Hand-over after the visit to the assembly-cell builder.

They need a small pneumatic two-jaw parallel gripper for picking up and placing small metal parts. Expect 6,000 a year.

**Work**
- Both jaws move together, 4 mm each, at up to 200 mm/s.
- At 6 bar each jaw gives 40 N closing and 35 N opening. The supply is 2 to 8 bar, filtered but not always dry, from their own valve.
- It holds a 0.43 kg part by friction alone (coefficient 0.1, safety factor 2).
- Their fingers reach 40 mm below the body and weigh up to 40 g each.
- On top of the grip, each jaw must stand 105 N vertically, and moments of 1.5 N m about the line of jaw travel, 1 N m about the horizontal axis across it and 3 N m about the vertical.
- Grip position repeats within 0.02 mm.

**Room**
- At most 45 mm along the jaw travel at any jaw position, 30 mm deep and 55 mm high, everything included except fingers, hose fittings and switch.
- At most 120 g, since it rides on a light arm.

**What it must fit**
- Top face: two M4 screws 25 mm apart, with 6 mm centring sleeves. The same pattern on the rear, where some cells also bolt through from the front with M3.
- Fingers: one M4 screw between two 2 mm pins, which sit on a diagonal, 3.3 mm across and 2.4 mm up or down from the screw.
- Air: M3 fittings up to 8 mm across. Some stations feed air through the top face without hoses.
- Position sensing: their 4 mm round magnetic switch, held on the outside of the body. No other electrics.

**Surroundings:** dry, clean indoor cells. Nobody will regrease it.

We have the usual means of a gripper maker: machining, grinding, sheet-metal work and assembly in house, with suppliers for castings, forgings, plastic and metal mouldings, pressings, extrusions, heat treatment, coatings and standard parts.

---

**What a 40 mm finger does to a small jaw**

The grip force is modest, but its lever is not. I put the guide about 6 mm above the body's underside, so 40 N at the fingertip makes 40 × 46 = 1.84 N m there. With the rated 1 N m on top, that is 2.84 N m per jaw at 6 bar.

Plain slides are the simplest guide. On a bar 28.6 mm long, 1.84 N m presses each end with at least 64 N. At a friction of 0.1 the two ends take 13 N of the 40 N, so plain slides lose. I choose crossed rollers, 2 mm in diameter and 1.5 mm long, in 90-degree tracks. Graded rollers can also be preloaded by 2 to 4 µm, which the repeatability needs.

Jaws placed end to end would get about 20 mm of guide each, even if the body filled all 45 mm allowed. Side by side, each gets a 28.6 mm bar in a 32 mm body. A tongue on each bar passes 0.6 mm under the other bar, which puts the fingers on the centre line. One jaw design then serves twice, turned by half a turn.

One roller row per wall and one between the jaws would be three hinges in a line, and the jaws could sag in the middle. So each jaw has two rows toward its wall, 5.4 mm apart, and one shared row in the middle. That makes 18 rollers in each outer cage and 4 in the middle one, 40 in all.

The worst single load is 1.5 N m about the travel. It acts between an outer row and the middle row, 2.7 mm apart in height: 1,500 / 2.7 = 556 N. Over four rollers leaning at 45 degrees that is 197 N each, or about 2,350 MPa on 1.3 mm of contact. Hardened tracks stand about 4,000 MPa at rest. This rules out aluminium for housing and jaws, and I take case-hardening steel 16MnCr5 at about 60 HRC.

**From air to grip**

A piston moves vertically between the mounting face and the jaws. Its rod ends in a flat hook between the jaws, with a slanted rib on each face. Each rib runs in a slot in one jaw, and the slants cross, so one stroke moves both jaws in opposite directions.

At 45 degrees the ratio is 1:1. A slope of 30 degrees to the rod would give more force, but needs a 7.3 mm stroke. With the rib's own height the slot would then take over 12 mm of a jaw 11 mm high. At 45 degrees it takes 8.9 mm.

On the slopes, a friction of 0.1 leaves 0.9 / 1.1 = 82 per cent. A round 15 mm bore gives 106 N at 6 bar, less about 12 N at the seals. 94 × 0.82 = 77 N for both jaws misses the 80 N. A round bore of 16.2 mm would do, but it thins the wall behind the switch groove from 2.45 to 1.85 mm. There is room lengthwise, so I make the bore oval, 17 × 15 mm. Its 207 mm² give 124 N, or 112 N after the seals.

The jaws' forces also twist the hook, so pads along its edges bear on the jaws and cost a little more. I estimate 84 N closing and 75 N opening, still to be tested. The full piston face closes the jaws, because closing needs more.

The ribs have 0.1 mm of play and the pads 0.05 mm a side. On reversal these lose about 0.14 + 0.07 mm of jaw travel, so the piston strokes 4.2 mm.

If one finger meets the work first, the hook is pushed sideways. At 8 bar that is at most 153 × 0.82 = 125 N. A sintered bronze bush in the housing and an acetal ring on the piston hold the rod straight. Bending in the 4.96 mm rod is 125 × 9.5 / 12 = 99 MPa, easy for hardened stainless 420, which yields above 1,000 MPa. Stainless also suits air that is not always dry.

**Pieces and how they are made**

Housing and jaws have pockets, slanted slots and tongues that would be slow to cut from bar. At 6,000 and 12,000 a year I have them metal injection moulded, with draft from 0.5 degrees up and rounded inner corners. Seats and threads are cut soft, and the tracks are ground after hardening. The wedge hook is made the same way.

Eight pockets in the housing's sides save about 6 g. They leave 0.9 mm behind the tips of the tracks, so the ribs between them carry the walls. With 556 N on a lower row, the four pockets leave 10.8 mm of ribs, 3.1 mm thick: 556 × 5.4 / 17.3 = about 175 MPa.

The cylinder block is milled from 7075 aluminium and hard anodised. Piston and bore closure are milled from 6061. Cages are 0.15 mm brass strip, stamped, and end plates are stamped from 1 mm steel. The switch bracket is moulded in PA6-GF30.

Bought parts are the rollers, bush, O-rings, pins, magnets and screws, and a check valve for the closing line, which is to come loose in the box but isn't in the model yet.

**Air and switch**

Two M3 ports sit 9 mm apart on one narrow side, so fittings 8 mm across clear each other. Two plugged M3 inlets in the top serve the hose-free stations. At 200 mm/s the piston sweeps 41 cm³/s, which is 37 m/s through a 1.2 mm feed.

Two 3 × 3 mm magnets stand upright in the piston, on the switch's side. Groove and bracket channel together are 3.9 mm high, so the bracket's roof springs over the 4 mm switch and clamps it.

**Putting it together**

1. Press in the bush and dowels. Gauge the tracks, pick the roller grade, then fill and grease the cages.
2. Close the two jaws over the wedge hook and the middle cage, pressing in their finger pins on the way. Push this pack into the housing from below, the rod going through its roof.
3. Slide in the outer cages from one end and screw on the four end plates, which keep them in.
4. Slide the closure with its seals over the rod, then screw on the piston.
5. Ease the block over the piston and fit two M3 × 16 screws. Plugs, type plate and bracket come last.

For service, first take any part out of the jaws, then shut off and bleed the air supply, as the valve outside always feeds one side of the cylinder. Then vent the closing line at its check valve, which otherwise keeps the cylinder under pressure. Those two screws then free the block and expose the piston seal. The rod seal needs the piston off as well.

**Check against the brief**

- Size: met. 39.2 mm over the end screws at both ends of travel, 26.2 mm deep over the bracket screws, 47.3 mm high with the bracket, within 45 × 30 × 55 mm.
- Mass: met. Nominally 100 g; adding up the pieces gives about 107 g, against 120 g allowed.
- Stroke: 4.2 − 0.21 = 3.99 mm. That is the nominal 4 mm with nothing in reserve for tolerances, so the ribs must fit closer or the closure's boss be lower; to be measured.
- Force: to be tested. The estimate meets 40 and 35 N per jaw only up to a friction of 0.11, so the wedge depends on its grease. At 2 bar the piston still has 0.2 × 207 − 12 = 29 N to close and about 25 N to open, so the jaws move.
- Workpiece: just missed at the rated force. 2 × 40 × 0.1 = 8 N against a weight of 4.2 N is a factor of 1.9. The estimated 42 N would give 2.0. To be sure of 2 up to the same friction of 0.11, each jaw needs 42.2 N, which takes (112 × 42.2 / 40 + 12) / 20.7 = 6.3 bar. The joining screws leave no wall for a larger bore, so the data sheet asks for at least 6.5 bar with a 0.43 kg part, to be confirmed in the force test. Their supply runs from 2 to 8 bar, so the miss stays open until they confirm that these cells can give that.
- Jaw loads: 1.5 N m alone stays within the rollers' limit by the sum above. All loads at once come close to 4,000 MPa by estimate. That sum has to be worked out with preload and the grip at 8 bar, and above the limit the rollers must be larger; then to be tested.
- Speed with 40 g fingers: to be tested. The piston lands metal on metal, with no cushion, and the feeds alone won't hold it to 200 mm/s. Both air lines need throttles, which have still to be added.
- Repeatability: to be tested. Gripping always takes up the wedge's play the same way.
- Mounting, fingers and air connections: met, with M4 and sleeve seats 25 mm apart on top and rear, 3.3 mm holes for M3 from the front, the pins 3.3 and 2.4 mm off the screw, and the limits on the mounting plate given below. The finger pins stand 2.4 mm out of the tongues' inner faces and 0.9 mm out of the outer ones.
- Switch: the upright seat should see over 5 mT; to be tested. Lying across, only a teach-in switch that reads the field's direction will work.
- Surroundings: the tracks are unsealed, which suits dry, clean cells only. It isn't shown that the first grease lasts in tracks and wedge; that needs an endurance run before release.
- Volume: the processes suit 6,000 a year; not costed.

Other weak spots:

- The bracket stands 4 mm above the mounting face, so the customer's plate must not reach past the front there. An 8 mm fitting in the upper port stands 0.4 mm above that face too, so the plate must also end flush on the port side. The builder has yet to be asked about both.
- Each joining screw's hole passes 0.6 mm from the bore's mouth, and only 0.36 mm from its lead-in at the joint face. Each head's seat also lies 0.6 mm above the bore's corner. At 8 bar the wall beside the hole sees only 0.8 × 3.2² / (2 × 0.575²) = 12 MPa; the screw's clamping force on the corner has to be worked out.

One I don't accept: nothing in the gripper itself holds the grip if the air fails, unless the valve outside blocks it, and a part falling off the arm could hurt someone. So a pilot-operated check valve with a vent for service must come in the box, to go into the closing line and be opened by pressure in the opening line. It sits off the arm, at hose-free stations in the line that feeds the mounting plate, and so adds nothing to the gripper's mass or size. It can't help if the line between it and the gripper bursts; that risk stays open until the builder confirms that nobody can get under the arm. How long it holds the grip has to be tested before release.

design.py (build123d, millimetres) builds the pieces and their assembly, and ends with product, the parts list, where each made piece names the folder of its shop programs. Its other words: bodies: what moves as one, the first standing still; joins: how the copies of a body hold; joints: a tree, each at 0 in the pose drawn; flexible: thin and springy; stops: copies that meet at the end of a range; loops: pins that close a linkage; couples: gears, screws, belts and cables; order: each copy with the way it comes from, and how far; show: about six seconds of the product at work; stands: false if it is held, hung or bolted down; mounted: what a wall, door or bench holds; set: formed after fitting; along: threaded on before the wire is fixed; planet: wheels on a carrier; carries: the load of its use; yearly: how many are made in a year; spec: the ratings, loads, sizes and flows of such a product; drives: what moves each axis; tools: tool points with their payload. Part 1 of 2:

FILE: design.py
"""Pneumatic two-jaw parallel gripper, size 32: oval piston, wedge hook, two jaws side by side on crossed rollers."""
import math

from build123d import *


# Body
WIDTH = 32
DEPTH = 22
BLOCK_H = 16
HOUSING_H = 17.5
EDGE = 0.3                      # broken edges
RIM = 0.25
STROKE = 4                      # of each jaw
OVERTRAVEL = 0.2                # takes up the play of the wedge's ribs and pads
PISTON_STROKE = STROKE + OVERTRAVEL     # over the 45 degree wedge
SHIFT = 0.1
DRAFT = 0.5                     # degrees, on moulded steel
PITCH = {2: 0.4, 2.5: 0.45, 3: 0.5, 4: 0.7}

# Mounting, on the top and on the rear: M4 under seats for 6 mm centring sleeves
MOUNT_XS = (-12.5, 12.5)
MOUNT_THREAD = 4
MOUNT_THREAD_DEPTH = 8.5        # from the face
SLEEVE_D = 6
SLEEVE_DEPTH = 2.5
SLEEVE_LEAD = 0.2
MOUNT_SINK_D = 4.8              # countersink of the thread, in the seat's floor
CROSS_HOLE_D = 3.3              # passes an M3 screw from the front
CROSS_HOLE_Z = 13.8

# Joint between block and housing
JOIN_AT = [(-8.5, -6.5), (8.5, 6.5)]
JOIN_THREAD = 3
JOIN_LENGTH = 16
JOIN_HOLE_D = 3.2
JOIN_SINK_D = 6
JOIN_SINK_DEPTH = 3.3
JOIN_THREAD_DEPTH = 4.2
DOWEL_AT = [(-5.5, -8.7), (5.5, 8.7)]
DOWEL_D = 2
DOWEL_L = 6
DOWEL_SUNK = 3.2                # in the housing
DOWEL_DRILL = 1.9
DOWEL_SLIP_D = 2.05             # in the block, which lifts off by hand
DOWEL_REAMED = 3.5
DOWEL_DRILLED = 4.2

# Cylinder: 207 mm2 give 124 N down and 112 N up at 6 bar
BORE_L = 17
BORE_W = 15
BORE_DEPTH = 12.1
MOUTH_STEP = 0.25               # the opening air enters a wider mouth, so the piston seal passes its holes without touching
MOUTH_DEPTH = 3.3
BORE_LEAD = 0.6                 # lead-in of the mouth; a second one leads from the mouth into the bore
LEAD_ANGLE = 20
LEAD_SLOPE = math.tan(math.radians(LEAD_ANGLE))
ROD_D = 5
SEAL_DRAG = 12                  # N, of the piston seal and the rod seal together

# Air: ports in the right side for M3 fittings to 8 across with a face gasket, and plugged M3 inlets for hose-free connection in the top
PORT_THREAD = 3
PORT_Y = -5.5
PORT_ZS = (12.4, 3.4)           # closing, opening
PORT_THREAD_DEPTH = 5           # 4 of full thread, for studs to ISO 16030
PORT_DEPTH = 7                  # the upper port meets the closing inlet
FEED_D = 1.2                    # from each port to its end of the cylinder
FEED_ZS = (12, 2.8)
FEED_DEPTH = 11
INLET_AT = [(9.5, -7.5), (-8.5, 6.5)]   # closing, opening
INLET_THREAD = 3
INLET_LEAD = 0.3
INLET_THREAD_DEPTH = 4
INLET_DEPTH = 5.6
RISER_D = 2                     # the opening inlet runs down to a slit in the mouth's wall
RISER_DEPTH = 13.8
SLIT_D = 8
SLIT_H = 1
SLIT_Z = MOUTH_DEPTH - SLIT_H
SLIT_OFFSET = 5.4               # from the centre of the bore's round end
PLUG_L = 3
PLUG_SUNK = 0.3

# Seats for a 4 mm round magnetic switch: upright for a plain one, upright or lying for a teach-in one that reads the field's direction
GROOVE_W = 4.2
GROOVE_DEPTH = 0.8              # the bracket's roof springs a little over the switch and holds it
SENSOR_OFFSET = 4.8             # from the line of the bracket's screws
BRACKET_X = 6.4
BRACKET_Z = 3
BRACKET_THREAD = 2
BRACKET_SCREW_L = 5
BRACKET_THREAD_DEPTH = 3.4
BRACKET_DRILLED = 4             # to a flat floor, clear of the bore and the feeds
UPRIGHT_PITCH = 9
LYING_PITCH = 15
BRACKET_TAPS = [(BRACKET_X, BRACKET_Z), (BRACKET_X, BRACKET_Z + UPRIGHT_PITCH), (BRACKET_X - LYING_PITCH, BRACKET_Z)]

# Sensor bracket, from its lower screw
BRACKET_LEFT = -8.1
BRACKET_RIGHT = 2
BRACKET_FOOT = -4
BRACKET_L = 21
BRACKET_H = 3.9
BRACKET_ROOF = 0.8
BRACKET_RIDGE = -2.6            # where the roof starts to fall toward the screws
BRACKET_LIP = 2.6               # height at the right edge
BRACKET_BACK_R = 2.4
BRACKET_CORNER_R = 1.2
BRACKET_DRAFT = 1.5
BRACKET_HOLE_D = 2.4
BRACKET_HOLES = (0, LYING_PITCH - UPRIGHT_PITCH, UPRIGHT_PITCH, LYING_PITCH)
CHANNEL_R = 1.2
SEAT_H = 2.2                    # a screw in the spare hole stays clear of the joining screw behind it
SEAT_ROOM = 2.2                 # round each screw
SEAT_R = 2
SEAT_DRAFT = 8
SEAT_BLEND = 0.2
SEAT_SPANS = [(0, 0), BRACKET_HOLES[1:3], (LYING_PITCH, BRACKET_L)]
WINDOW_W = 1.8
WINDOWS = [(0.5, 5.8), (8.8, 3.3)]      # centre, length

# Guide housing, from its underside
POCKETS = 4                     # on the front, and alike on the rear
POCKET_PITCH = 7.5
POCKET_W = 5.3
POCKET_H = 9.4
POCKET_DEPTH = 2.2
POCKET_R = 1.3
POCKET_FLOOR_R = 0.4
POCKET_DRAFT = 3
RIB_CHAMFER = 1
RECESS_L = 17.6
RECESS_W = 6.8
RECESS_DEPTH = 0.4
RECESS_Z = 13.2
RECESS_DRAFT = 15
LABEL_L = 16.9
LABEL_W = 6
LABEL_T = 0.25
SLOT_H = 11.2
SLOT_LEAD = 0.4                 # on the slot's mouth and the jaws' backs
ROOT_R = 0.5                    # in the corners of hardened pieces
CORING_AT = [(7.4, -2.5), (-7.4, 2.5)]  # evens out the moulded floor
CORING_SIZE = (4, 11.8)
CORING_DEPTH = 4.3
CORING_R = 1.5
BUSH_D = 8                      # the bush is sold s7, for a press fit in H7
BUSH_L = 4
BUSH_SEAT = BUSH_L + 0.1
ROD_HOLE_D = 6

# Crossed roller tracks: two between each jaw and its wall, which keep it from rolling over, and one between the jaws
TRACK_Z = 6                     # of the middle track; the outer ones lie above and below it
ROW_OFFSET = 2.7
TRACK_PITCH = 6.4
TRACK_GAP = 0.4
SLOT_W = 2 * TRACK_PITCH + TRACK_GAP
OUTER_ZS = (TRACK_Z - ROW_OFFSET, TRACK_Z + ROW_OFFSET)
JAW_TRACKS = [(-TRACK_PITCH, z) for z in OUTER_ZS]      # y, z
WALL_TRACKS = JAW_TRACKS + [(-y, z) for y, z in JAW_TRACKS]
MIDDLE_TRACK = (0, TRACK_Z)
TRACK_LEAD = (0.3, 1.2)         # each flank falls away toward the ends of an outer track: deep, long
RELIEF_W = 0.5                  # grinding relief along each tip
RELIEF_DEPTH = 1.5

# Rollers, chosen by grade for 2 to 4 microns of preload; each place is x, height and the way that its axis leans
ROLLER_D = 2
ROLLER_L = 1.5
VEE = ROLLER_D / math.sqrt(2)   # from the rollers' centre line to the tip of a 90 degree track
ROLLER_PITCH = 2.7
ROW_ROLLERS = 9
OUTER_SPOTS = [((k - (ROW_ROLLERS - 1) / 2) * ROLLER_PITCH, row * ROW_OFFSET, row * (-1) ** k) for row in (-1, 1) for k in range(ROW_ROLLERS)]
MIDDLE_XS = (8.1, 10.7)         # on each side of the wedge
MIDDLE_SPOTS = sorted((side * x, 0, lean) for side in (-1, 1) for x, lean in zip(MIDDLE_XS, (1, -1)))

# Cages: the shoulders of each window hold its roller's sides, and two tabs its ends
CAGE_T = 0.15
CAGE_H = 4.2                    # for one row
CAGE_R = 0.4
WINDOW_HALF = 1.05              # from the roller's centre, as are the following
WINDOW_SHOULDER = (0.7, 1.15)   # where it starts and ends
WINDOW_R = (0.3, 0.08)          # at a shoulder's start, and elsewhere
TAB_W = 0.5
TAB_SLIT = 0.3
TAB_SLIT_END = 1.6
TAB_ROOT = 1.3                  # where the bend starts
TAB_TIP = 0.2                   # in the flat; bent, each tab reaches past the roller's axis, so that the roller keeps its lean
TAB_ANGLE = 45
TAB_R = 0.15
BEND_K = 0.38
OUTER_CAGE_L = 25.4
MIDDLE_CAGE_L = 24.4
YOKE_W = 10.4                   # the middle cage passes under the wedge hook, which keeps it centred
YOKE_DROP = 5.8
NOTCH_W = 7
NOTCH_DROP = 4.95

# Base jaw, from the housing's underside and middle plane
JAW_L = 28.6
JAW_H = 11
JAW_INNER = TRACK_GAP / 2
JAW_OUTER = TRACK_PITCH - TRACK_GAP / 2
JAW_MID = TRACK_PITCH / 2
PLATE_SEAT = 14                 # each end plate lies in a shallow groove
END_THREAD = 2.5
END_SCREW_L = 5
END_THREAD_DEPTH = 4.8
DIMPLE_D = 1.2                  # above and below each end plate
DIMPLE_ZS = (2.3, 9.7)
TONGUE_T = 4.7
TONGUE_H = 9.8
TONGUE_GAP = 0.6                # under the other jaw
TONGUE_ROOT_R = 0.5
TONGUE_TIP_R = 0.6
FINGER_THREAD = 4               # finger face: M4 between two 2 H7 holes
FINGER_Z = -5.5
PIN_OFFSET = (3.3, 2.4)
PIN_AT = [(way * PIN_OFFSET[0], FINGER_Z + way * PIN_OFFSET[1]) for way in (-1, 1)]
PIN_L = 8                       # two in each tongue
PIN_PROUD = 0.9                 # on the outer face
PIN_END_R = 0.65
PIN_GROOVE = 0.2                # three grooves along the middle third, whose ridges bite in the tongue
HOOK_ROOM_W = 11.5              # recess for the hook, slanted slot for its rib and notch for the round rod, in the inner face
HOOK_ROOM_FLOOR = 1
HOOK_ROOM_Y = 1.6
HOOK_ROOM_R = 1.6
RAMP_W = 2.5
RAMP_Y = 3.4
RAMP_END = 5.8                  # closed below, open at the top
RAMP_R = 0.6
RAMP_EDGE = 0.15                # clears the root of the rib, where its grinding ends
ROD_ROOM = [(-4.4, 9), (0, 9), (4, 13), (-4.4, 13)]     # x, z
ROD_ROOM_Y = 2.7
JAW_CORING = [(-9.8, 9.2, 5.6, 1.8), (10.3, 9.2, 4.6, 1.8), (9.8, 2.3, 5.6, 2.4)]    # x, z, length, height
JAW_CORING_DEPTH = 3.2
JAW_CORING_R = 0.8

# End plate, from its screw
PLATE_T = 1
PLATE_H = 4.8
PLATE_OUTER = 3.2
PLATE_INNER = 2.9
PLATE_R = 0.5
PLATE_HOLE_D = 2.7
NOSE_L = 0.45                   # reaches into a groove between the wall's tracks and stops the cage
NOSE_ROOT = 1.4
NOSE_GROOVE = (0.5, 4.6)        # deep, and long from each end of the housing
SEAT_PLAY = 0.2

# Wedge hook, from the crossing of its ribs: up to a friction of 0.11 it gives 80 N closing and 70 N opening, both jaws summed
WEDGE_ANGLE = 45
RUNNING_PLAY = 0.04
HOOK_W = 6.8
HOOK_H = 5.4
HOOK_R = 1.5
HOOK_T = 2.7
PAD_W = 0.8                     # the jaws' forces twist the wedge: ground pads along its edges bear on the floors of their recesses
PAD_PLAY = 0.05
PAD_Y = HOOK_ROOM_Y - PAD_PLAY
RAMP_PLAY = 0.1                 # between each ground rib and its moulded slot
RIB_W = RAMP_W - RAMP_PLAY
RIB_Y = RAMP_Y - 0.2            # clear of the slot's floor
RIB_L = 5.2
RIB_R = 0.8
NECK_TOP = 5.3                  # the flats never enter the bush
SPIGOT_L = 4.2                  # four flats that centre and clock the piston
SPIGOT_W = 3.9
SPIGOT_R = 1.1
SPIGOT_H = 1.1
ROD_LEAD = 0.4
PISTON_THREAD = 2.5
PISTON_SCREW_L = 6
ROD_THREAD_DEPTH = 5.4

# Piston, from its underside
PISTON_H = 5
PISTON_PLAY = 0.3               # only the seal and the guide ring touch the bore
LAND = 0.6
STOP_H = 0.2                    # a boss on which the piston lands, so that air reaches its upper face
STOP_D = 6.4
SOCKET_DEPTH = 0.9
SOCKET_PLAY = 0.04
PISTON_SINK_D = 4.8
PISTON_SINK_DEPTH = 2.6
PISTON_HOLE_D = 2.7
MAGNET_AT = [(2.6, -3.7), (-2.6, -3.7)]     # toward the switch, like poles up: over 5 mT in its upright seat
MAGNET_D = 3
MAGNET_H = 3
GLUE_GAP = 0.1
MAGNET_SUNK = STOP_H + MAGNET_H + GLUE_GAP
SEAL_CORD = 1.5                 # squeezed by 12 per cent on the piston and 15 on the rod
SEAL_GLAND = 1.32
ROD_GLAND = 1.28
SEAL_GROOVE_W = 1.8
SEAL_Z = LAND + SEAL_GROOVE_W / 2
RING_T = 0.8                    # the guide ring is the rod's second bearing, when one jaw meets the work first
RING_H = 1.2
RING_PLAY = 0.16                # the moulded ring runs free in the anodised bore
RING_GAP = 1
RING_GROOVE_W = 1.3
RING_GLAND = RING_T + RING_PLAY / 2
RING_Z = 2 * LAND + SEAL_GROOVE_W + RING_GROOVE_W / 2

# Bore closure, from the joint face
CLOSURE_H = BORE_DEPTH - PISTON_STROKE - PISTON_H
CLOSURE_RIM = 2.4               # the air enters over it; the piston lands on the boss in the middle
CLOSURE_BOSS_D = 9
CLOSURE_PLAY = 0.06
CLOSURE_HOLE_D = 5.2
STATIC_CORD = 1                 # squeezed by 20 per cent
STATIC_GLAND = 0.8
STATIC_GROOVE_W = 1.3
STATIC_Z = LAND + STATIC_GROOVE_W / 2
EAR_W = 5                       # two ears hang in pockets of the housing and reach under the block
EAR_YS = (5.7, 8.7)
EAR_H = 1.2
EAR_R = 1.2                     # on all four corners, clear of the pocket's round ones
EAR_DROP = 0.05                 # the block seats on the housing, and the air holds the closure down
EAR_PLAY = 0.2
SMALL_EDGE = 0.15
ROD_TOP = HOUSING_H + CLOSURE_H + PISTON_STROKE / 2 + SOCKET_DEPTH - TRACK_Z

SCREW_HEADS = {2: (3.8, 1.5), 2.5: (4.5, 2), 3: (5.5, 2.5)}     # ISO 4762: head, key
ON_FLOOR = (Align.CENTER, Align.CENTER, Align.MIN)
HANGING = (Align.CENTER, Align.CENTER, Align.MAX)


def tap_drill(thread):
    return round(thread - PITCH[thread], 2)


def drill_depth(thread, depth):
    """A blind thread's core hole runs on by two pitches."""
    return round(depth + 2 * PITCH[thread], 1)


def hole(*steps, lead=0.0, point=False):
    """The room of a stepped hole that goes down from z = 0; each step is (diameter, depth)."""
    outline, top = [(0, 0), (steps[0][0] / 2 + lead, 0)], lead
    for d, depth in steps:
        outline += [(d / 2, -top), (d / 2, -depth)] if top else [(d / 2, -depth)]
        top = depth
    outline.append((0, -top - point * steps[-1][0] / 2 * math.tan(math.radians(20))))
    with BuildPart(mode=Mode.PRIVATE) as room:
        with BuildSketch(Plane.XZ):
            Polygon(*outline, align=None)
        revolve(axis=Axis.Z)
    return room.part


def tapped(thread, depth, *before, lead=SMALL_EDGE):
    return hole(*before, (thread, depth), (tap_drill(thread), drill_depth(thread, depth)), lead=lead, point=True)


def countersink(d):
    with BuildPart(mode=Mode.PRIVATE) as room:
        Cone(0, d / 2, d / 2, align=HANGING)
    return room.part


def dowel_hole(reamed):
    return hole((reamed, DOWEL_REAMED), (DOWEL_DRILL, DOWEL_DRILLED), lead=EDGE, point=True)


def oval(inset=0.0):
    """The bore's outline, drawn in by inset all round."""
    with BuildSketch(mode=Mode.PRIVATE) as outline:
        SlotOverall(BORE_L - 2 * inset, BORE_W - 2 * inset)
    return outline.sketch


def oval_groove(z, width, depth):
    with BuildPart(mode=Mode.PRIVATE) as groove:
        with BuildSketch(Plane.XY.offset(z - width / 2)):
            add(oval(-1))
            add(oval(depth), mode=Mode.SUBTRACT)
        extrude(amount=width)
    return groove.part


def tracks(places, side=ROLLER_D):
    """The room between two facing V tracks at each (y, z), with the reliefs."""
    with BuildPart(mode=Mode.PRIVATE) as room:
        with BuildSketch(Plane.YZ):
            with Locations(*places):
                Rectangle(side, side, rotation=45)
                Rectangle(2 * RELIEF_DEPTH, RELIEF_W)
        extrude(amount=WIDTH, both=True)
    return room.part


def track_leads(places, end):
    """The funnels at both ends of those tracks, which end at x = +-end."""
    deep, long = TRACK_LEAD
    with BuildPart(mode=Mode.PRIVATE) as funnels:
        with BuildSketch(Plane.YZ.offset(end)):
            with Locations(*places):
                Rectangle(ROLLER_D + 2 * deep, ROLLER_D + 2 * deep, rotation=45)
        extrude(amount=-2 * long, taper=math.degrees(math.atan(deep / long)))
        mirror(about=Plane.YZ)
    return funnels.part


def slit_centre():
    end = Vector(-(BORE_L - BORE_W) / 2, 0)
    return end + (Vector(*INLET_AT[1]) - end).normalized() * SLIT_OFFSET


def make_cylinder_block():
    top, under = Plane.XY.offset(BLOCK_H), Plane.XY.rotated((180, 0, 0))
    front, right = Plane.XZ.offset(DEPTH / 2), Plane.YZ.offset(WIDTH / 2)
    with BuildPart() as block:
        with BuildSketch() as outline:
            Rectangle(WIDTH, DEPTH)
            chamfer(outline.vertices(), EDGE)
        extrude(amount=BLOCK_H)
        chamfer(block.edges().filter_by(Plane.XY), RIM)
        # blind oval bore, its wider mouth, and a lead-in to each
        extrude(oval(), amount=BORE_DEPTH, mode=Mode.SUBTRACT)
        extrude(oval(-MOUTH_STEP), amount=MOUTH_DEPTH, mode=Mode.SUBTRACT)
        extrude(Pos(0, 0, MOUTH_DEPTH) * oval(-MOUTH_STEP), amount=2 * MOUTH_STEP / LEAD_SLOPE, taper=LEAD_ANGLE, mode=Mode.SUBTRACT)
        extrude(oval(-MOUTH_STEP - BORE_LEAD * LEAD_SLOPE), amount=2 * BORE_LEAD, taper=LEAD_ANGLE, mode=Mode.SUBTRACT)
        with Locations(*[under.location * Pos(x, -y) for x, y in DOWEL_AT]):
            add(dowel_hole(DOWEL_SLIP_D), mode=Mode.SUBTRACT)
        # mounting face
        with Locations(top):
            with Locations(*[(x, 0) for x in MOUNT_XS]):
                add(tapped(MOUNT_THREAD, MOUNT_THREAD_DEPTH, (SLEEVE_D, SLEEVE_DEPTH), lead=SLEEVE_LEAD), mode=Mode.SUBTRACT)
                with Locations((0, 0, -SLEEVE_DEPTH)):
                    add(countersink(MOUNT_SINK_D), mode=Mode.SUBTRACT)
            with Locations(*JOIN_AT):
                add(hole((JOIN_SINK_D, JOIN_SINK_DEPTH), (JOIN_HOLE_D, BLOCK_H), lead=EDGE), mode=Mode.SUBTRACT)
            with Locations(*INLET_AT):
                add(hole((INLET_THREAD, INLET_THREAD_DEPTH), (tap_drill(INLET_THREAD), INLET_DEPTH), lead=INLET_LEAD, point=True), mode=Mode.SUBTRACT)
            with Locations(INLET_AT[1]):
                add(hole((RISER_D, RISER_DEPTH), point=True), mode=Mode.SUBTRACT)
        with Locations(slit_centre() + Vector(0, 0, SLIT_Z)):
            Cylinder(SLIT_D / 2, SLIT_H, align=ON_FLOOR, mode=Mode.SUBTRACT)
        # side ports, M3
        with Locations(right):
            with Locations(*[(PORT_Y, z) for z in PORT_ZS]):
                add(hole((PORT_THREAD, PORT_THREAD_DEPTH), (tap_drill(PORT_THREAD), PORT_DEPTH), lead=SMALL_EDGE), mode=Mode.SUBTRACT)
            with Locations(*[(PORT_Y, z) for z in FEED_ZS]):
                add(hole((FEED_D, FEED_DEPTH), point=True), mode=Mode.SUBTRACT)
        # sensor grooves and the bracket's threads
        with BuildSketch(front):
            with Locations((0, BRACKET_Z + SENSOR_OFFSET)):
                Rectangle(WIDTH, GROOVE_W)
            with Locations((BRACKET_X - SENSOR_OFFSET, BLOCK_H / 2)):
                Rectangle(GROOVE_W, BLOCK_H)
        extrude(amount=-GROOVE_DEPTH, mode=Mode.SUBTRACT)
        with Locations(front), Locations(*BRACKET_TAPS):
            add(hole((BRACKET_THREAD, BRACKET_THREAD_DEPTH), (tap_drill(BRACKET_THREAD), BRACKET_DRILLED), lead=SMALL_EDGE), mode=Mode.SUBTRACT)
    return block.part


def rib_pockets():
    """The pockets between the ribs of the front and the rear, open toward the jaws."""
    with BuildPart(mode=Mode.PRIVATE) as pocket:
        with BuildSketch(Plane.XZ.offset(DEPTH / 2)):
            RectangleRounded(POCKET_W, 2 * POCKET_H, POCKET_R)
        extrude(amount=-POCKET_DEPTH, taper=POCKET_DRAFT)
        fillet(pocket.faces().sort_by(Axis.Y)[-1].edges(), POCKET_FLOOR_R)
        with BuildSketch(Plane.XZ.offset(DEPTH / 2)):
            RectangleRounded(POCKET_W + 2 * SMALL_EDGE, 2 * (POCKET_H + SMALL_EDGE), POCKET_R + SMALL_EDGE)
        extrude(amount=-EDGE, taper=45)
    with BuildPart(mode=Mode.PRIVATE) as pockets:
        with GridLocations(POCKET_PITCH, 0, POCKETS, 1):
            add(pocket.part)
        mirror(about=Plane.XZ)
    return pockets.part


def housing_blank():
    """The housing's moulded outside."""
    with BuildPart() as blank:
        with BuildSketch(Plane.YZ) as side:
            Rectangle(DEPTH, HOUSING_H, align=(Align.CENTER, Align.MIN))
            chamfer(side.vertices().group_by(Axis.Y)[0], RIB_CHAMFER)
            chamfer(side.vertices().group_by(Axis.Y)[-1], EDGE)
        extrude(amount=WIDTH / 2, both=True)
        chamfer(blank.edges().filter_by(Plane.YZ), SMALL_EDGE)
        add(rib_pockets(), mode=Mode.SUBTRACT)
        with BuildSketch(Plane.XZ.offset(DEPTH / 2)):
            with Locations((0, RECESS_Z)):
                SlotOverall(RECESS_L, RECESS_W)
        extrude(amount=-RECESS_DEPTH, taper=RECESS_DRAFT, mode=Mode.SUBTRACT)
        with BuildSketch(Plane.XY.offset(HOUSING_H)):
            with Locations(*CORING_AT):
                RectangleRounded(*CORING_SIZE, CORING_R)
            # pockets for the closure's ears
            with GridLocations(0, sum(EAR_YS), 1, 2):
                RectangleRounded(EAR_W + 2 * EAR_PLAY, EAR_YS[1] - EAR_YS[0] + 2 * EAR_PLAY, EAR_R - EAR_PLAY)
        extrude(amount=-CORING_DEPTH, taper=2 * DRAFT, mode=Mode.SUBTRACT)
        fillet(blank.edges(Select.LAST).group_by(Axis.Z)[0], ROOT_R)
    return blank.part


def nose_grooves():
    """Room in both walls, from both ends, for the noses of the end plates."""
    deep, long = NOSE_GROOVE
    with BuildPart(mode=Mode.PRIVATE) as grooves:
        with BuildSketch(Plane.YZ.offset(WIDTH / 2)):
            with Locations((0, TRACK_Z)):
                RectangleRounded(SLOT_W + 2 * deep, NOSE_ROOT, EDGE)
        extrude(amount=-long, taper=DRAFT)
        mirror(about=Plane.YZ)
    return grooves.part


def make_guide_housing():
    top, front, rear = Plane.XY.offset(HOUSING_H), Plane.XZ.offset(DEPTH / 2), Plane.XZ.rotated((0, 0, 180)).offset(DEPTH / 2)
    with BuildPart() as housing:
        add(housing_blank())
        # slot for both jaws, with two tracks in each wall
        with BuildSketch(Plane.YZ):
            RectangleRounded(SLOT_W, 2 * SLOT_H, ROOT_R)
            with GridLocations(SLOT_W, 0, 2, 1):
                RegularPolygon(SLOT_LEAD, 4)
        extrude(amount=WIDTH, both=True, mode=Mode.SUBTRACT)
        add(tracks(WALL_TRACKS), mode=Mode.SUBTRACT)
        add(track_leads(WALL_TRACKS, WIDTH / 2), mode=Mode.SUBTRACT)
        add(nose_grooves(), mode=Mode.SUBTRACT)
        # seat of the rod's bush, and the joint with the block
        with Locations(top):
            add(hole((BUSH_D, BUSH_SEAT), (ROD_HOLE_D, HOUSING_H - SLOT_H), lead=EDGE), mode=Mode.SUBTRACT)
            with Locations(*JOIN_AT):
                add(tapped(JOIN_THREAD, JOIN_THREAD_DEPTH), mode=Mode.SUBTRACT)
            with Locations(*DOWEL_AT):
                add(dowel_hole(DOWEL_D), mode=Mode.SUBTRACT)
        # side mounting
        with Locations(front), Locations(*[(x, CROSS_HOLE_Z) for x in MOUNT_XS]):
            add(hole((CROSS_HOLE_D, DEPTH), lead=SMALL_EDGE), mode=Mode.SUBTRACT)
        with Locations(rear), Locations(*[(x, CROSS_HOLE_Z) for x in MOUNT_XS]):
            add(hole((SLEEVE_D, SLEEVE_DEPTH), (MOUNT_THREAD, MOUNT_THREAD_DEPTH)), mode=Mode.SUBTRACT)
    return housing.part


def inner_pocket(outline, depth):
    """The room of a pocket in the front jaw's inner face, with a round foot."""
    with BuildPart(mode=Mode.PRIVATE) as room:
        extrude(outline, amount=depth, dir=(0, -1, 0))
        fillet(room.edges().group_by(Axis.Y)[0], ROOT_R)
    return room.part


def hook_room(stock=0.0):
    """The hook's recess, the rib's slanted slot and the rod's notch in a jaw's inner face."""
    with BuildSketch(Plane.XZ, mode=Mode.PRIVATE) as recess:
        with Locations((0, HOOK_ROOM_FLOOR)):
            RectangleRounded(HOOK_ROOM_W, 2 * JAW_H, HOOK_ROOM_R, align=(Align.CENTER, Align.MIN))
    with BuildSketch(Plane.XZ, mode=Mode.PRIVATE) as slot:
        with Locations(Location((0, TRACK_Z), WEDGE_ANGLE) * Pos(-RAMP_END, 0)):
            RectangleRounded(JAW_L, RAMP_W, RAMP_R, align=(Align.MIN, Align.CENTER))
    with BuildSketch(Plane.XZ, mode=Mode.PRIVATE) as notch:
        Polygon(*ROD_ROOM, align=None)
        fillet(notch.vertices(), RAMP_R)
    with BuildPart(mode=Mode.PRIVATE) as room:
        add(inner_pocket(recess.sketch, HOOK_ROOM_Y - stock))
        # the slot's edges are broken
        mouth = Pos(0, -HOOK_ROOM_Y) * offset(slot.sketch, RAMP_EDGE, mode=Mode.PRIVATE)
        extrude(mouth, amount=-HOOK_ROOM_Y)
        extrude(mouth, amount=2 * RAMP_EDGE, taper=45)
        add(inner_pocket(slot.sketch, RAMP_Y))
        add(inner_pocket(notch.sketch, ROD_ROOM_Y))
    return room.part


def jaw_coring():
    with BuildPart(mode=Mode.PRIVATE) as room:
        for x, z, length, height in JAW_CORING:
            with BuildSketch(Plane.XZ.offset(JAW_INNER)):
                with Locations((x, z)):
                    RectangleRounded(length, height, JAW_CORING_R)
            extrude(amount=JAW_CORING_DEPTH, taper=2 * DRAFT)
        fillet(room.edges().group_by(Axis.Y)[0], ROOT_R)
    return room.part


def jaw_blank(stock=0.0):
    """A jaw's moulded outside: a bar, and a tongue as wide as both jaws that is drafted away from the bar's middle."""
    slope = math.tan(math.radians(DRAFT))
    outer, inner = (JAW_OUTER - JAW_MID) * slope, (JAW_OUTER + JAW_MID) * slope
    with BuildPart() as blank:
        with Locations((0, -JAW_MID)):
            Box(JAW_L, JAW_OUTER - JAW_INNER, JAW_H, align=ON_FLOOR)
        chamfer(blank.edges().group_by(Axis.Z)[-1].sort_by(Axis.Y)[0], SLOT_LEAD)
        with BuildSketch(Plane.YZ.offset(-PLATE_SEAT - stock)):
            Polygon((-JAW_OUTER, 0), (-JAW_OUTER, outer - TONGUE_H), (-JAW_MID, -TONGUE_H), (JAW_OUTER, inner - TONGUE_H),
                    (JAW_OUTER, -TONGUE_GAP - inner), (-JAW_INNER, -TONGUE_GAP), (-JAW_INNER, 0), align=None)
        extrude(amount=TONGUE_T + 2 * stock)
        fillet(blank.edges().filter_by(Axis.Y).sort_by_distance((TONGUE_T - PLATE_SEAT, -JAW_MID, 0))[0], TONGUE_ROOT_R)
        fillet([e for e in blank.edges() if e.center().Z < 1 - TONGUE_H and abs(e.tangent_at().Y) > 0.9], TONGUE_TIP_R + stock)
        with BuildSketch(Plane.XY.offset(-TONGUE_GAP)):
            with Locations((TONGUE_T / 2 - PLATE_SEAT, 0)), GridLocations(TONGUE_T + 2 * stock, 2 * JAW_OUTER, 2, 2):
                RegularPolygon(RIM + stock, 4)
        extrude(amount=-TONGUE_H, mode=Mode.SUBTRACT)
        add(jaw_coring(), mode=Mode.SUBTRACT)
        # grooves that seat the end plates
        with Locations(*[(way * (PLATE_SEAT + PLATE_T / 2), -JAW_MID, TRACK_Z) for way in (-1, 1)]):
            Box(PLATE_T, TRACK_PITCH, PLATE_H + SEAT_PLAY, mode=Mode.SUBTRACT)
    return blank.part


def make_base_jaw():
    """The front jaw, whose tongue is on the left; turned half round it is the rear one."""
    left, right = Plane.YZ.rotated((0, 0, 180)).offset(PLATE_SEAT), Plane.YZ.offset(PLATE_SEAT)
    with BuildPart() as jaw:
        add(jaw_blank())
        add(tracks([*JAW_TRACKS, MIDDLE_TRACK]), mode=Mode.SUBTRACT)
        add(track_leads(JAW_TRACKS, JAW_L / 2), mode=Mode.SUBTRACT)
        add(hook_room(), mode=Mode.SUBTRACT)
        # threads of the end screws
        with Locations(left.location * Pos(JAW_MID, TRACK_Z), right.location * Pos(-JAW_MID, TRACK_Z)):
            add(tapped(END_THREAD, END_THREAD_DEPTH), mode=Mode.SUBTRACT)
        with Locations(*[Location((way * JAW_L / 2, -JAW_MID, z), (0, way * 90, 0)) for way in (-1, 1) for z in DIMPLE_ZS]):
            add(countersink(DIMPLE_D), mode=Mode.SUBTRACT)
        # finger face
        with Locations(left):
            with Locations((0, FINGER_Z)):
                add(hole((FINGER_THREAD, TONGUE_T), lead=SMALL_EDGE), mode=Mode.SUBTRACT)
            with Locations(*[(-y, z) for y, z in PIN_AT]):
                add(hole((DOWEL_D, TONGUE_T), lead=SMALL_EDGE), mode=Mode.SUBTRACT)
    return jaw.part


def wedge_blank(stock=0.0):
    rod_d = ROD_D - RUNNING_PLAY + 2 * stock
    with BuildPart() as blank:
        with BuildSketch(Plane.XZ):
            RectangleRounded(HOOK_W, HOOK_H, HOOK_R)
        extrude(amount=PAD_Y + stock, both=True)
        chamfer(blank.edges().filter_by(Plane.XZ), SMALL_EDGE + stock)
        Cylinder(rod_d / 2, ROD_TOP - SPIGOT_H, align=ON_FLOOR)
        chamfer(blank.edges().sort_by(Axis.Z)[-1], ROD_LEAD + stock)
        # the neck, and the hook between its pads, are thinner
        with Locations((0, HOOK_T, NECK_TOP), (0, -HOOK_T, NECK_TOP)):
            Box(HOOK_W - 2 * PAD_W, HOOK_T, NECK_TOP + HOOK_H, align=HANGING, mode=Mode.SUBTRACT)
        with BuildSketch(Plane.XY.offset(ROD_TOP + stock)):
            RectangleRounded(SPIGOT_L + 2 * stock, SPIGOT_W + 2 * stock, SPIGOT_R + stock)
        extrude(amount=-SPIGOT_H - ROD_LEAD - stock)
        # a slanted rib on each face, one for each jaw
        for face in (Plane.XZ, Plane.XZ.rotated((0, 0, 180))):
            with BuildSketch(face):
                RectangleRounded(RIB_L, RIB_W + 2 * stock, RIB_R, rotation=WEDGE_ANGLE)
            extrude(amount=RIB_Y)
        crowns = blank.edges().group_by(Axis.Y)
        chamfer(crowns[0] + crowns[-1], EDGE + stock)
    return blank.part


def make_wedge_hook():
    with BuildPart() as wedge:
        add(wedge_blank())
        chamfer(wedge.edges().group_by(Axis.Z)[-1], SMALL_EDGE)
        with Locations((0, 0, ROD_TOP)):
            add(tapped(PISTON_THREAD, ROD_THREAD_DEPTH), mode=Mode.SUBTRACT)
    return wedge.part


def make_piston():
    with BuildPart() as piston:
        extrude(oval(PISTON_PLAY / 2), amount=PISTON_H - STOP_H)
        chamfer(piston.edges().filter_by(Plane.XY), SMALL_EDGE)
        add(oval_groove(SEAL_Z, SEAL_GROOVE_W, SEAL_GLAND), mode=Mode.SUBTRACT)
        add(oval_groove(RING_Z, RING_GROOVE_W, RING_GLAND), mode=Mode.SUBTRACT)
        Cylinder(STOP_D / 2, PISTON_H, align=ON_FLOOR)
        with BuildSketch():
            RectangleRounded(SPIGOT_L + SOCKET_PLAY, SPIGOT_W + SOCKET_PLAY, SPIGOT_R + SOCKET_PLAY / 2)
        extrude(amount=SOCKET_DEPTH, mode=Mode.SUBTRACT)
        chamfer(piston.faces().sort_by(Axis.Z)[0].inner_wires()[0].edges(), SMALL_EDGE)
        with Locations((0, 0, PISTON_H)):
            add(hole((PISTON_SINK_D, PISTON_SINK_DEPTH), (PISTON_HOLE_D, PISTON_H)), mode=Mode.SUBTRACT)
            with Locations(*MAGNET_AT):
                add(hole((MAGNET_D + GLUE_GAP, MAGNET_SUNK)), mode=Mode.SUBTRACT)
    return piston.part


def make_guide_ring():
    with BuildPart() as ring:
        with BuildSketch():
            add(oval(RING_PLAY / 2))
            add(oval(RING_GLAND), mode=Mode.SUBTRACT)
            # split, to spring over the piston's lip
            Rectangle(RING_GAP, BORE_W, align=(Align.CENTER, Align.MIN), mode=Mode.SUBTRACT)
        extrude(amount=RING_H)
    return ring.part


def make_bore_closure():
    with BuildPart() as closure:
        extrude(oval(CLOSURE_PLAY / 2 - MOUTH_STEP), amount=CLOSURE_RIM)
        chamfer(closure.edges().group_by(Axis.Z)[-1], SMALL_EDGE)
        add(oval_groove(STATIC_Z, STATIC_GROOVE_W, STATIC_GLAND - MOUTH_STEP), mode=Mode.SUBTRACT)
        Cylinder(CLOSURE_BOSS_D / 2, CLOSURE_H, align=ON_FLOOR)
        # ears, a little lower where they pass under the block
        with BuildSketch() as ears:
            with GridLocations(0, sum(EAR_YS), 1, 2):
                RectangleRounded(EAR_W, EAR_YS[1] - EAR_YS[0], EAR_R)
        extrude(amount=-EAR_H)
        with BuildSketch():
            add(ears.sketch)
            add(oval(CLOSURE_PLAY / 2 - MOUTH_STEP), mode=Mode.SUBTRACT)
        extrude(amount=-EAR_DROP, mode=Mode.SUBTRACT)
        with Locations(Rot(180, 0, 0)):
            add(hole((ROD_D - RUNNING_PLAY + 2 * ROD_GLAND, SEAL_GROOVE_W), (CLOSURE_HOLE_D, CLOSURE_H), lead=SMALL_EDGE), mode=Mode.SUBTRACT)
    return closure.part


def window_corners():
    """The corners (x, y, radius) of a roller's window, with its tabs still flat."""
    slit, (wide, fine) = TAB_W / 2 + TAB_SLIT, WINDOW_R
    quarter = [(WINDOW_HALF, WINDOW_SHOULDER[0], wide), (slit, WINDOW_SHOULDER[1], fine), (slit, TAB_SLIT_END, fine), (TAB_W / 2, TAB_SLIT_END, fine), (TAB_W / 2, TAB_TIP, fine)]
    half = quarter + [(-x, y, r) for x, y, r in quarter[::-1]]
    return half + [(-x, -y, r) for x, y, r in half]


def bend_allowance(angle):
    return math.radians(angle) * (TAB_R + BEND_K * CAGE_T)


def cage_tab(root, angle):
    """The tab at +y of a window, from its slits' end, bent up at root; z = 0 is the middle of the strip."""
    straight = root - bend_allowance(angle) - TAB_TIP
    with BuildPart(mode=Mode.PRIVATE) as tab:
        with BuildSketch(Plane.YZ):
            with BuildLine():
                foot = Line((TAB_SLIT_END, 0), (root, 0))
                bend = JernArc(foot @ 1, foot % 1, TAB_R + CAGE_T / 2, -angle)
                Line(bend @ 1, bend @ 1 + (bend % 1) * straight)
            trace(line_width=CAGE_T)
        extrude(amount=TAB_W / 2, both=True)
    return tab.part


def roller_cage(corners, spots, upper_tab=(TAB_ROOT, TAB_ANGLE)):
    """A strip with a window at each spot; one tab rises to the roller's upper end, and the other falls to its lower end."""
    with BuildSketch(mode=Mode.PRIVATE) as window:
        Polygon(*[(x, y) for x, y, _ in window_corners()], align=None)
        Rectangle(TAB_W, 2 * TAB_SLIT_END)
        fillet([v for v in window.vertices() if abs(v.X) > WINDOW_HALF - CAGE_T], WINDOW_R[0])
    upper, lower = cage_tab(*upper_tab), Rot(180, 0, 0) * cage_tab(TAB_ROOT, TAB_ANGLE)
    with BuildPart() as cage:
        with BuildSketch() as strip:
            Polygon(*corners, align=None)
            fillet(strip.vertices(), CAGE_R)
            with Locations(*[(x, y) for x, y, _ in spots]):
                add(window.sketch, mode=Mode.SUBTRACT)
        extrude(amount=CAGE_T)
        with Locations(*[Location((x, y, CAGE_T / 2), (0, 0, 90 - 90 * lean)) for x, y, lean in spots]):
            add([upper, lower])
    return cage.part


def outer_cage_corners():
    x, y = OUTER_CAGE_L / 2, ROW_OFFSET + CAGE_H / 2
    return [(x, y), (-x, y), (-x, -y), (x, -y)]


def make_outer_cage():
    return roller_cage(outer_cage_corners(), OUTER_SPOTS)


def middle_cage_corners():
    half = [(NOTCH_W / 2, -NOTCH_DROP), (NOTCH_W / 2, CAGE_H / 2), (MIDDLE_CAGE_L / 2, CAGE_H / 2), (MIDDLE_CAGE_L / 2, -CAGE_H / 2), (YOKE_W / 2, -CAGE_H / 2), (YOKE_W / 2, -YOKE_DROP)]
    return half[::-1] + [(-x, y) for x, y in half]


def make_middle_cage():
    return roller_cage(middle_cage_corners(), MIDDLE_SPOTS)


def end_plate_corners():
    half = [(PLATE_INNER, PLATE_H / 2), (-PLATE_OUTER, PLATE_H / 2), (-PLATE_OUTER, NOSE_ROOT / 2), (-PLATE_OUTER - NOSE_L, NOSE_ROOT / 2 - NOSE_L)]
    return half + [(x, -y) for x, y in half[::-1]]


def make_end_plate():
    with BuildPart() as plate:
        with BuildSketch() as outline:
            Polygon(*end_plate_corners(), align=None)
            fillet(outline.vertices(), PLATE_R)
            Circle(PLATE_HOLE_D / 2, mode=Mode.SUBTRACT)
        extrude(amount=PLATE_T)
    return plate.part


def bracket_channel():
    with BuildPart(mode=Mode.PRIVATE) as channel:
        with BuildSketch(Plane.XZ) as section:
            with Locations((-SENSOR_OFFSET, 0)):
                Trapezoid(GROOVE_W, BRACKET_H - BRACKET_ROOF, 90 - BRACKET_DRAFT, align=(Align.CENTER, Align.MIN))
            fillet(section.vertices().group_by(Axis.Y)[-1], CHANNEL_R)
        extrude(amount=2 * BRACKET_L, both=True)
    return channel.part


def bracket_seats():
    with BuildPart(mode=Mode.PRIVATE) as seats:
        with BuildSketch(Plane.XY.offset(SEAT_H)):
            for low, high in SEAT_SPANS:
                with Locations((-SEAT_ROOM, low - SEAT_ROOM)):
                    RectangleRounded(4 * SEAT_ROOM, high - low + 2 * SEAT_ROOM, SEAT_R, align=Align.MIN)
        extrude(amount=BRACKET_H - SEAT_H, taper=-SEAT_DRAFT)
        fillet(seats.edges().group_by(Axis.Z)[0], EDGE)
    return seats.part


def make_sensor_bracket():
    with BuildPart() as bracket:
        with BuildSketch() as plan:
            with Locations((BRACKET_LEFT, BRACKET_FOOT)):
                Rectangle(BRACKET_RIGHT - BRACKET_LEFT, BRACKET_L, align=Align.MIN)
            fillet(plan.vertices().group_by(Axis.X)[-1], BRACKET_CORNER_R)
        extrude(amount=BRACKET_H, taper=BRACKET_DRAFT)
        fillet(bracket.edges().group_by(Axis.Z)[-1].sort_by(Axis.X)[0], BRACKET_BACK_R)
        # the roof falls toward the screws, and stays as ribs between their seats
        with BuildSketch(Plane.XZ):
            Polygon((BRACKET_RIDGE, BRACKET_H), (BRACKET_RIGHT, BRACKET_LIP), (BRACKET_RIGHT, BRACKET_H), align=None)
        extrude(amount=BRACKET_L, both=True, mode=Mode.SUBTRACT)
        fillet(bracket.edges().filter_by(Axis.Y).sort_by_distance((BRACKET_RIDGE, 0, BRACKET_H))[0], BRACKET_BACK_R)
        fillet(bracket.edges().filter_by(Axis.Y).sort_by_distance((BRACKET_RIGHT, 0, BRACKET_LIP))[0], RIM)
        add(bracket_seats(), mode=Mode.SUBTRACT)
        fillet([e for e in bracket.edges(Select.LAST) if e.center().X < 0 and min(v.Z for v in e.vertices()) > BRACKET_LIP], SEAT_BLEND)
        add(bracket_channel(), mode=Mode.SUBTRACT)
        with BuildSketch():
            for y, length in WINDOWS:
                with Locations((-SENSOR_OFFSET, y)):
                    SlotOverall(length, WINDOW_W, rotation=90)
        extrude(amount=BRACKET_H, taper=-BRACKET_DRAFT / 2, mode=Mode.SUBTRACT)
        fillet([e for e in bracket.edges(Select.LAST) if e.center().Z > BRACKET_H - RIM], RIM)
        with BuildSketch():
            with Locations(*[(0, y) for y in BRACKET_HOLES]):
                Circle(BRACKET_HOLE_D / 2)
        extrude(amount=SEAT_H, mode=Mode.SUBTRACT)
    return bracket.part


def make_type_plate():
    with BuildPart() as plate:
        with BuildSketch():
            SlotOverall(LABEL_L, LABEL_W)
        extrude(amount=LABEL_T)
    return plate.part


def make_socket_screw(thread, length):
    head, key = SCREW_HEADS[thread]
    with BuildPart() as screw:
        Cylinder(head / 2, thread, align=ON_FLOOR)
        fillet(screw.edges().sort_by(Axis.Z)[-1], 0.12 * thread)
        Cylinder(thread / 2, length, align=HANGING)
        chamfer(screw.edges().sort_by(Axis.Z)[0], 0.12 * thread)
        with BuildSketch(Plane.XY.offset(thread)):
            RegularPolygon(key / 2, 6, major_radius=False, rotation=30)
        extrude(amount=-0.55 * thread, mode=Mode.SUBTRACT)
        with Locations((0, 0, thread)):
            add(countersink(1.2 * key), mode=Mode.SUBTRACT)
    return screw.part


def make_port_plug():
    with BuildPart() as plug:
        Cylinder(INLET_THREAD / 2, PLUG_L, align=HANGING)
        chamfer(plug.edges().sort_by(Axis.Z)[0], 0.12 * INLET_THREAD)
        with BuildSketch():
            RegularPolygon(INLET_THREAD / 4, 6, major_radius=False)
        extrude(amount=-0.4 * INLET_THREAD, mode=Mode.SUBTRACT)
    return plug.part


def make_pin(length, end_r=0.2 * DOWEL_D):
    with BuildPart() as pin:
        Cylinder(DOWEL_D / 2, length, align=ON_FLOOR)
        fillet(pin.edges().filter_by(GeomType.CIRCLE), end_r)
    return pin.part


def make_finger_pin():
    with BuildPart() as pin:
        add(make_pin(PIN_L, PIN_END_R))
        with BuildSketch(Plane.XY.offset(PIN_L / 3)):
            with PolarLocations(DOWEL_D / 2, 3):
                RegularPolygon(PIN_GROOVE, 4)
        extrude(amount=PIN_L / 3, mode=Mode.SUBTRACT)
    return pin.part


def make_roller():
    with BuildPart() as roller:
        Cylinder(ROLLER_D / 2, ROLLER_L)
        chamfer(roller.edges().filter_by(GeomType.CIRCLE), 0.1)
    return roller.part


def make_rod_bush():
    with BuildPart() as bush:
        Cylinder(BUSH_D / 2, BUSH_L, align=ON_FLOOR)
        Cylinder(ROD_D / 2, BUSH_L, align=ON_FLOOR, mode=Mode.SUBTRACT)
        chamfer(bush.edges().group_by(Axis.Z)[0], EDGE)
    return bush.part


def make_magnet():
    with BuildPart() as magnet:
        Cylinder(MAGNET_D / 2, MAGNET_H, align=ON_FLOOR)
        chamfer(magnet.edges().filter_by(GeomType.CIRCLE), SMALL_EDGE)
    return magnet.part


def make_rod_seal():
    with BuildPart() as ring:
        Torus((ROD_D + SEAL_CORD) / 2, SEAL_CORD / 2)
    return ring.part


def make_oval_seal(cord, gland, step=0.0):
    """An O-ring as it lies in an oval groove, against the bore or against its mouth, which is wider by step."""
    with BuildPart() as ring:
        with BuildSketch(Plane.YZ):
            with Locations(((BORE_W - gland) / 2 + step, 0)):
                Circle(cord / 2)
        sweep(path=oval(gland / 2 - step).face().outer_wire())
    return ring.part


def crossed(spots):
    """Places of a cage's rollers."""
    return [Location((x, 0, z), (45 * lean, 0, 0)) for x, z, lean in spots]

# Places in the gripper; the tongues' tips are at z = 0
Z_HOUSING = TONGUE_H
Z_TRACK = Z_HOUSING + TRACK_Z
Z_BLOCK = Z_HOUSING + HOUSING_H
Z_TOP = Z_BLOCK + BLOCK_H
OPENED = PISTON_STROKE / 2 + SHIFT
Z_PISTON = Z_BLOCK + CLOSURE_H + OPENED
TURNS = [Rot(0, 0, 0), Rot(0, 0, 180)]
JAW_PLACES = [turn * Pos(-SHIFT, 0, Z_HOUSING) for turn in TURNS]
CAGE_PLACES = [turn * Pos(-SHIFT / 2, -TRACK_PITCH, Z_TRACK) for turn in TURNS]
END_PLACES = [jaw * Plane((way * PLATE_SEAT, -JAW_MID, TRACK_Z), (0, 1, 0), (way, 0, 0)).location for jaw in JAW_PLACES for way in (-1, 1)]
UPRIGHT = Rot(90, 0, 0)
ON_EDGE = UPRIGHT * Pos(0, 0, -CAGE_T / 2)
BRACKET_PLACE = Pos(BRACKET_X, -DEPTH / 2, Z_BLOCK + BRACKET_Z) * UPRIGHT

if __name__ == "__main__":
    jaw, plate, cage, roller = make_base_jaw(), make_end_plate(), make_outer_cage(), make_roller()
    end_screw, join_screw = make_socket_screw(END_THREAD, END_SCREW_L), make_socket_screw(JOIN_THREAD, JOIN_LENGTH)
    bracket_screw, plug, magnet = make_socket_screw(BRACKET_THREAD, BRACKET_SCREW_L), make_port_plug(), make_magnet()
    dowel, finger_pin = make_pin(DOWEL_L), make_finger_pin()
    assembly = Compound(children=[
        Location((0, 0, Z_BLOCK)) * make_cylinder_block(),  # Cylinder block-1
        Location((0, 0, Z_HOUSING)) * make_guide_housing(),  # Guide housing-1
        *[place * jaw for place in JAW_PLACES],  # Base jaw
        *[place * plate for place in END_PLACES],  # End plate
        *[place * Pos(0, 0, PLATE_T) * end_screw for place in END_PLACES],  # End screw
        *[place * Location((-PLATE_SEAT - PIN_PROUD, y, z), (0, 90, 0)) * finger_pin for place in JAW_PLACES for y, z in PIN_AT],  # Finger pin
        *[place * ON_EDGE * cage for place in CAGE_PLACES],  # Outer cage
        Location((0, 0, Z_TRACK)) * ON_EDGE * make_middle_cage(),  # Middle cage-1
        *[place * spot * roller for place in CAGE_PLACES for spot in crossed(OUTER_SPOTS)],  # Roller
        *[Pos(0, 0, Z_TRACK) * spot * roller for spot in crossed(MIDDLE_SPOTS)],  # Roller
        Location((0, 0, Z_TRACK + SHIFT)) * make_wedge_hook(),  # Wedge hook-1
        Location((0, 0, Z_BLOCK - BUSH_SEAT)) * make_rod_bush(),  # Rod bush-1
        Location((0, 0, Z_BLOCK)) * make_bore_closure(),  # Bore closure-1
        Location((0, 0, Z_BLOCK + SEAL_GROOVE_W / 2)) * make_rod_seal(),  # Rod seal-1
        Location((0, 0, Z_BLOCK + STATIC_Z)) * make_oval_seal(STATIC_CORD, STATIC_GLAND, MOUTH_STEP),  # Closure seal-1
        Location((0, 0, Z_PISTON)) * make_piston(),  # Piston-1
        Location((0, 0, Z_PISTON + SEAL_Z)) * make_oval_seal(SEAL_CORD, SEAL_GLAND),  # Piston seal-1
        Location((0, 0, Z_PISTON + RING_Z - RING_H / 2)) * make_guide_ring(),  # Guide ring-1
        Location((0, 0, Z_PISTON + PISTON_H - PISTON_SINK_DEPTH)) * make_socket_screw(PISTON_THREAD, PISTON_SCREW_L),  # Piston screw-1
        *[Location((x, y, Z_PISTON + PISTON_H - MAGNET_SUNK)) * magnet for x, y in MAGNET_AT],  # Magnet
        *[Location((x, y, Z_BLOCK - DOWEL_SUNK)) * dowel for x, y in DOWEL_AT],  # Housing dowel
        *[Location((x, y, Z_TOP - JOIN_SINK_DEPTH)) * join_screw for x, y in JOIN_AT],  # Joining screw
        *[Location((x, y, Z_TOP - PLUG_SUNK)) * plug for x, y in INLET_AT],  # Port plug
        Location((0, RECESS_DEPTH - DEPTH / 2, Z_HOUSING + RECESS_Z)) * UPRIGHT * make_type_plate(),  # Type plate-1
        BRACKET_PLACE * make_sensor_bracket(),  # Sensor bracket-1
        *[BRACKET_PLACE * Pos(0, y, SEAT_H) * bracket_screw for y in (0, UPRIGHT_PITCH)],  # Bracket screw
    ])


def copies(name, first, last):
    return [f"{name}-{k}" for k in range(first, last + 1)]


OUTER_ROLLERS = len(OUTER_SPOTS)
FRONT_ROLLERS = copies("Roller", 1, OUTER_ROLLERS)
REAR_ROLLERS = copies("Roller", OUTER_ROLLERS + 1, 2 * OUTER_ROLLERS)
MIDDLE_ROLLERS = copies("Roller", 2 * OUTER_ROLLERS + 1, 2 * OUTER_ROLLERS + len(MIDDLE_SPOTS))
TRAVEL = [-OPENED, PISTON_STROKE - OPENED]      # closed, open; the jaws follow the piston without the ribs' play
FINGER_AT = [TONGUE_T - PLATE_SEAT - SHIFT, 0, Z_HOUSING + FINGER_Z]
BORE_AREA = math.pi * BORE_W ** 2 / 4 + (BORE_L - BORE_W) * BORE_W
RATED, PEAK = (round(bar / 10 * BORE_AREA - SEAL_DRAG) for bar in (6, 8))
UP, DOWN, LEFT, RIGHT, FRONT, REAR = [0, 0, 1], [0, 0, -1], [-1, 0, 0], [1, 0, 0], [0, -1, 0], [0, 1, 0]
# An outer cage moves half as far as its jaw. The middle cage stands still between two jaws that move opposite ways.
ROWS = [("front", "Base jaw-1", FRONT_ROLLERS, CAGE_PLACES[0]), ("rear", "Base jaw-2", REAR_ROLLERS, CAGE_PLACES[1])]
ROLLING = [(side, jaw, copy, copy.lower().replace("-", " "), Plane(cage * spot)) for side, jaw, row, cage in ROWS for copy, spot in zip(row, crossed(OUTER_SPOTS))]

product = {
    "name": "Pneumatic two-jaw parallel gripper, size 32",
    "yearly": 6000,
    "pieces": {
        "Cylinder block": {"folder": "cylinder_block", "material": "aluminium 7075-T6", "finish": "#b9b48c anodised aluminium"},
        "Guide housing": {"folder": "guide_housing", "material": "case-hardening steel 16MnCr5", "finish": "blackened steel"},
        "Base jaw": {"folder": "base_jaw", "material": "case-hardening steel 16MnCr5", "finish": "blackened steel"},
        "Wedge hook": {"folder": "wedge_hook", "material": "stainless steel 420", "finish": "ground steel"},
        "Piston": {"folder": "piston", "material": "aluminium 6061-T6", "finish": "aluminium"},
        "Guide ring": {"folder": "guide_ring", "material": "acetal (POM)", "finish": "white plastic", "flexible": True},
        "Bore closure": {"folder": "bore_closure", "material": "aluminium 6061-T6", "finish": "aluminium"},
        "Outer cage": {"folder": "outer_cage", "material": "brass C260", "finish": "brass", "set": True},
        "Middle cage": {"folder": "middle_cage", "material": "brass C260", "finish": "brass", "set": True},
        "End plate": {"folder": "end_plate", "material": "steel DC01", "finish": "blackened steel"},
        "Sensor bracket": {"folder": "sensor_bracket", "material": "PA6-GF30", "finish": "#2b2e38 plastic"},
        "Type plate": {"folder": "type_plate", "material": "PET", "finish": "#1d5fa6 plastic"},
        "Roller": {"bought": "cylindrical roller 2 x 1.5, graded, 62 HRC", "material": "bearing steel 100Cr6", "finish": "ground steel", "grams": 0.036},
        "Rod bush": {"bought": "sintered bronze bush 5 x 8 x 4, ISO 2795", "material": "sintered bronze", "finish": "bronze", "grams": 0.8},
        "Rod seal": {"bought": "ORING 5x1.5", "material": "rubber NBR", "finish": "black rubber"},
        "Piston seal": {"bought": "O-ring 13.5 x 1.5, NBR 70, in an oval groove", "material": "rubber NBR", "finish": "black rubber", "grams": 0.1},
        "Closure seal": {"bought": "O-ring 15 x 1, NBR 70, in an oval groove", "material": "rubber NBR", "finish": "black rubber", "grams": 0.05},
        "Magnet": {"bought": "MAGNET 3x3"},
        "Housing dowel": {"bought": "hardened dowel pin 2 m6 x 6, steel, ISO 8734", "material": "hardened steel, 60 HRC", "finish": "ground steel", "grams": 0.15},
        "Finger pin": {"bought": "grooved pin 2 x 8, grooves in the middle third, steel, ISO 8742", "material": "free-cutting steel 11SMnPb30", "finish": "zinc steel", "grams": 0.19},
        "Joining screw": {"bought": "ISO4762 M3x16", "finish": "stainless steel"},
        "Piston screw": {"bought": "ISO4762 M2.5x6", "finish": "stainless steel"},
        "End screw": {"bought": "ISO4762 M2.5x5", "finish": "stainless steel"},
        "Bracket screw": {"bought": "ISO4762 M2x5", "finish": "stainless steel"},
        "Port plug": {"bought": "ISO4026 M3x3", "finish": "stainless steel"},
    },
    "bodies": {
        "frame": ["Cylinder block-1", "Guide housing-1"],
        "piston": ["Piston-1", "Wedge hook-1", "Piston seal-1", "Guide ring-1", "Piston screw-1", *copies("Magnet", 1, 2)],
        "front jaw": ["Base jaw-1", *copies("End plate", 1, 2), *copies("End screw", 1, 2), *copies("Finger pin", 1, 2)],
        "rear jaw": ["Base jaw-2", *copies("End plate", 3, 4), *copies("End screw", 3, 4), *copies("Finger pin", 3, 4)],
        "front cage": ["Outer cage-1"],
        "rear cage": ["Outer cage-2"],
        **{name: [copy] for _, _, copy, name, _ in ROLLING},
    },
    "joins": [
        ["Rod bush-1", "Guide housing-1", "press"],
        ["Type plate-1", "Guide housing-1", "glue"],
        *[[pin, "Guide housing-1", "press"] for pin in copies("Housing dowel", 1, 2)],
        *[[pin, "Base jaw-1", "press"] for pin in copies("Finger pin", 1, 2)],
        *[[pin, "Base jaw-2", "press"] for pin in copies("Finger pin", 3, 4)],
        *[[magnet, "Piston-1", "glue"] for magnet in copies("Magnet", 1, 2)],
        # Anaerobic compound of medium strength: it seals the screw's way through the piston and both plugs, and locks the screws that shake
        ["Piston-1", "Wedge hook-1", "glue"],
        ["Piston screw-1", "Wedge hook-1", "glue"],
        *[[plug, "Cylinder block-1", "glue"] for plug in copies("Port plug", 1, 2)],
        *[[screw, "Base jaw-1", "glue"] for screw in copies("End screw", 1, 2)],
        *[[screw, "Base jaw-2", "glue"] for screw in copies("End screw", 3, 4)],
    ],
    "joints": [
        {"name": "piston", "type": "slide", "on": "frame", "moves": "piston", "at": [0, 0, Z_PISTON], "axis": UP, "range": TRAVEL},
        {"name": "front jaw", "type": "slide", "on": "frame", "moves": "front jaw", "at": [0, -JAW_MID, Z_TRACK], "axis": LEFT, "range": TRAVEL},
        {"name": "rear jaw", "type": "slide", "on": "frame", "moves": "rear jaw", "at": [0, JAW_MID, Z_TRACK], "axis": RIGHT, "range": TRAVEL},
        {"name": "front cage", "type": "slide", "on": "frame", "moves": "front cage", "at": [0, -TRACK_PITCH, Z_TRACK], "axis": LEFT, "range": [end / 2 for end in TRAVEL]},
        {"name": "rear cage", "type": "slide", "on": "frame", "moves": "rear cage", "at": [0, TRACK_PITCH, Z_TRACK], "axis": RIGHT, "range": [end / 2 for end in TRAVEL]},
        *[{"name": name, "type": "hinge", "on": f"{side} cage", "moves": name, "at": list(spot.origin), "axis": list(spot.z_dir)} for side, _, _, name, spot in ROLLING],
    ],
    "stops": [
        {"joint": "piston", "at": TRAVEL[0], "between": ["Piston-1", "Bore closure-1"]},
        {"joint": "piston", "at": TRAVEL[1], "between": ["Piston-1", "Cylinder block-1"]},
    ],
    "loops": [
        {"between": ["piston", "front jaw"], "type": "slot", "at": [-SHIFT, -(HOOK_ROOM_Y + RIB_Y) / 2, Z_TRACK], "axis": REAR, "along": [1, 0, 1]},
        {"between": ["piston", "rear jaw"], "type": "slot", "at": [SHIFT, (HOOK_ROOM_Y + RIB_Y) / 2, Z_TRACK], "axis": REAR, "along": [-1, 0, 1]},
    ],
    "couples": [
        *[{"follows": f"{side} cage", "drive": f"{side} jaw", "ratio": 0.5, "between": [row[0], "Guide housing-1"], "friction": True, "planet": True} for side, _, row, _ in ROWS],
        *[{"follows": name, "drive": f"{side} jaw", "ratio": math.degrees(1 / ROLLER_D), "between": [copy, jaw], "friction": True, "planet": True} for side, jaw, copy, name, _ in ROLLING],
    ],
    # Supply: air at 6 bar (8 at most) from a 5/2 valve outside. There is no electric part.
    # The ratings are for closing; opening, the rod's area takes 12 N off at 6 bar
    "drives": [{"joint": "piston", "by": ["Cylinder block-1", "Piston-1"], "rated": RATED, "peak": PEAK, "speed": 200}],
    "tools": [{"on": "Base jaw-1", "at": [0, 0, Z_HOUSING + FINGER_Z], "payload_kg": 0.43}],
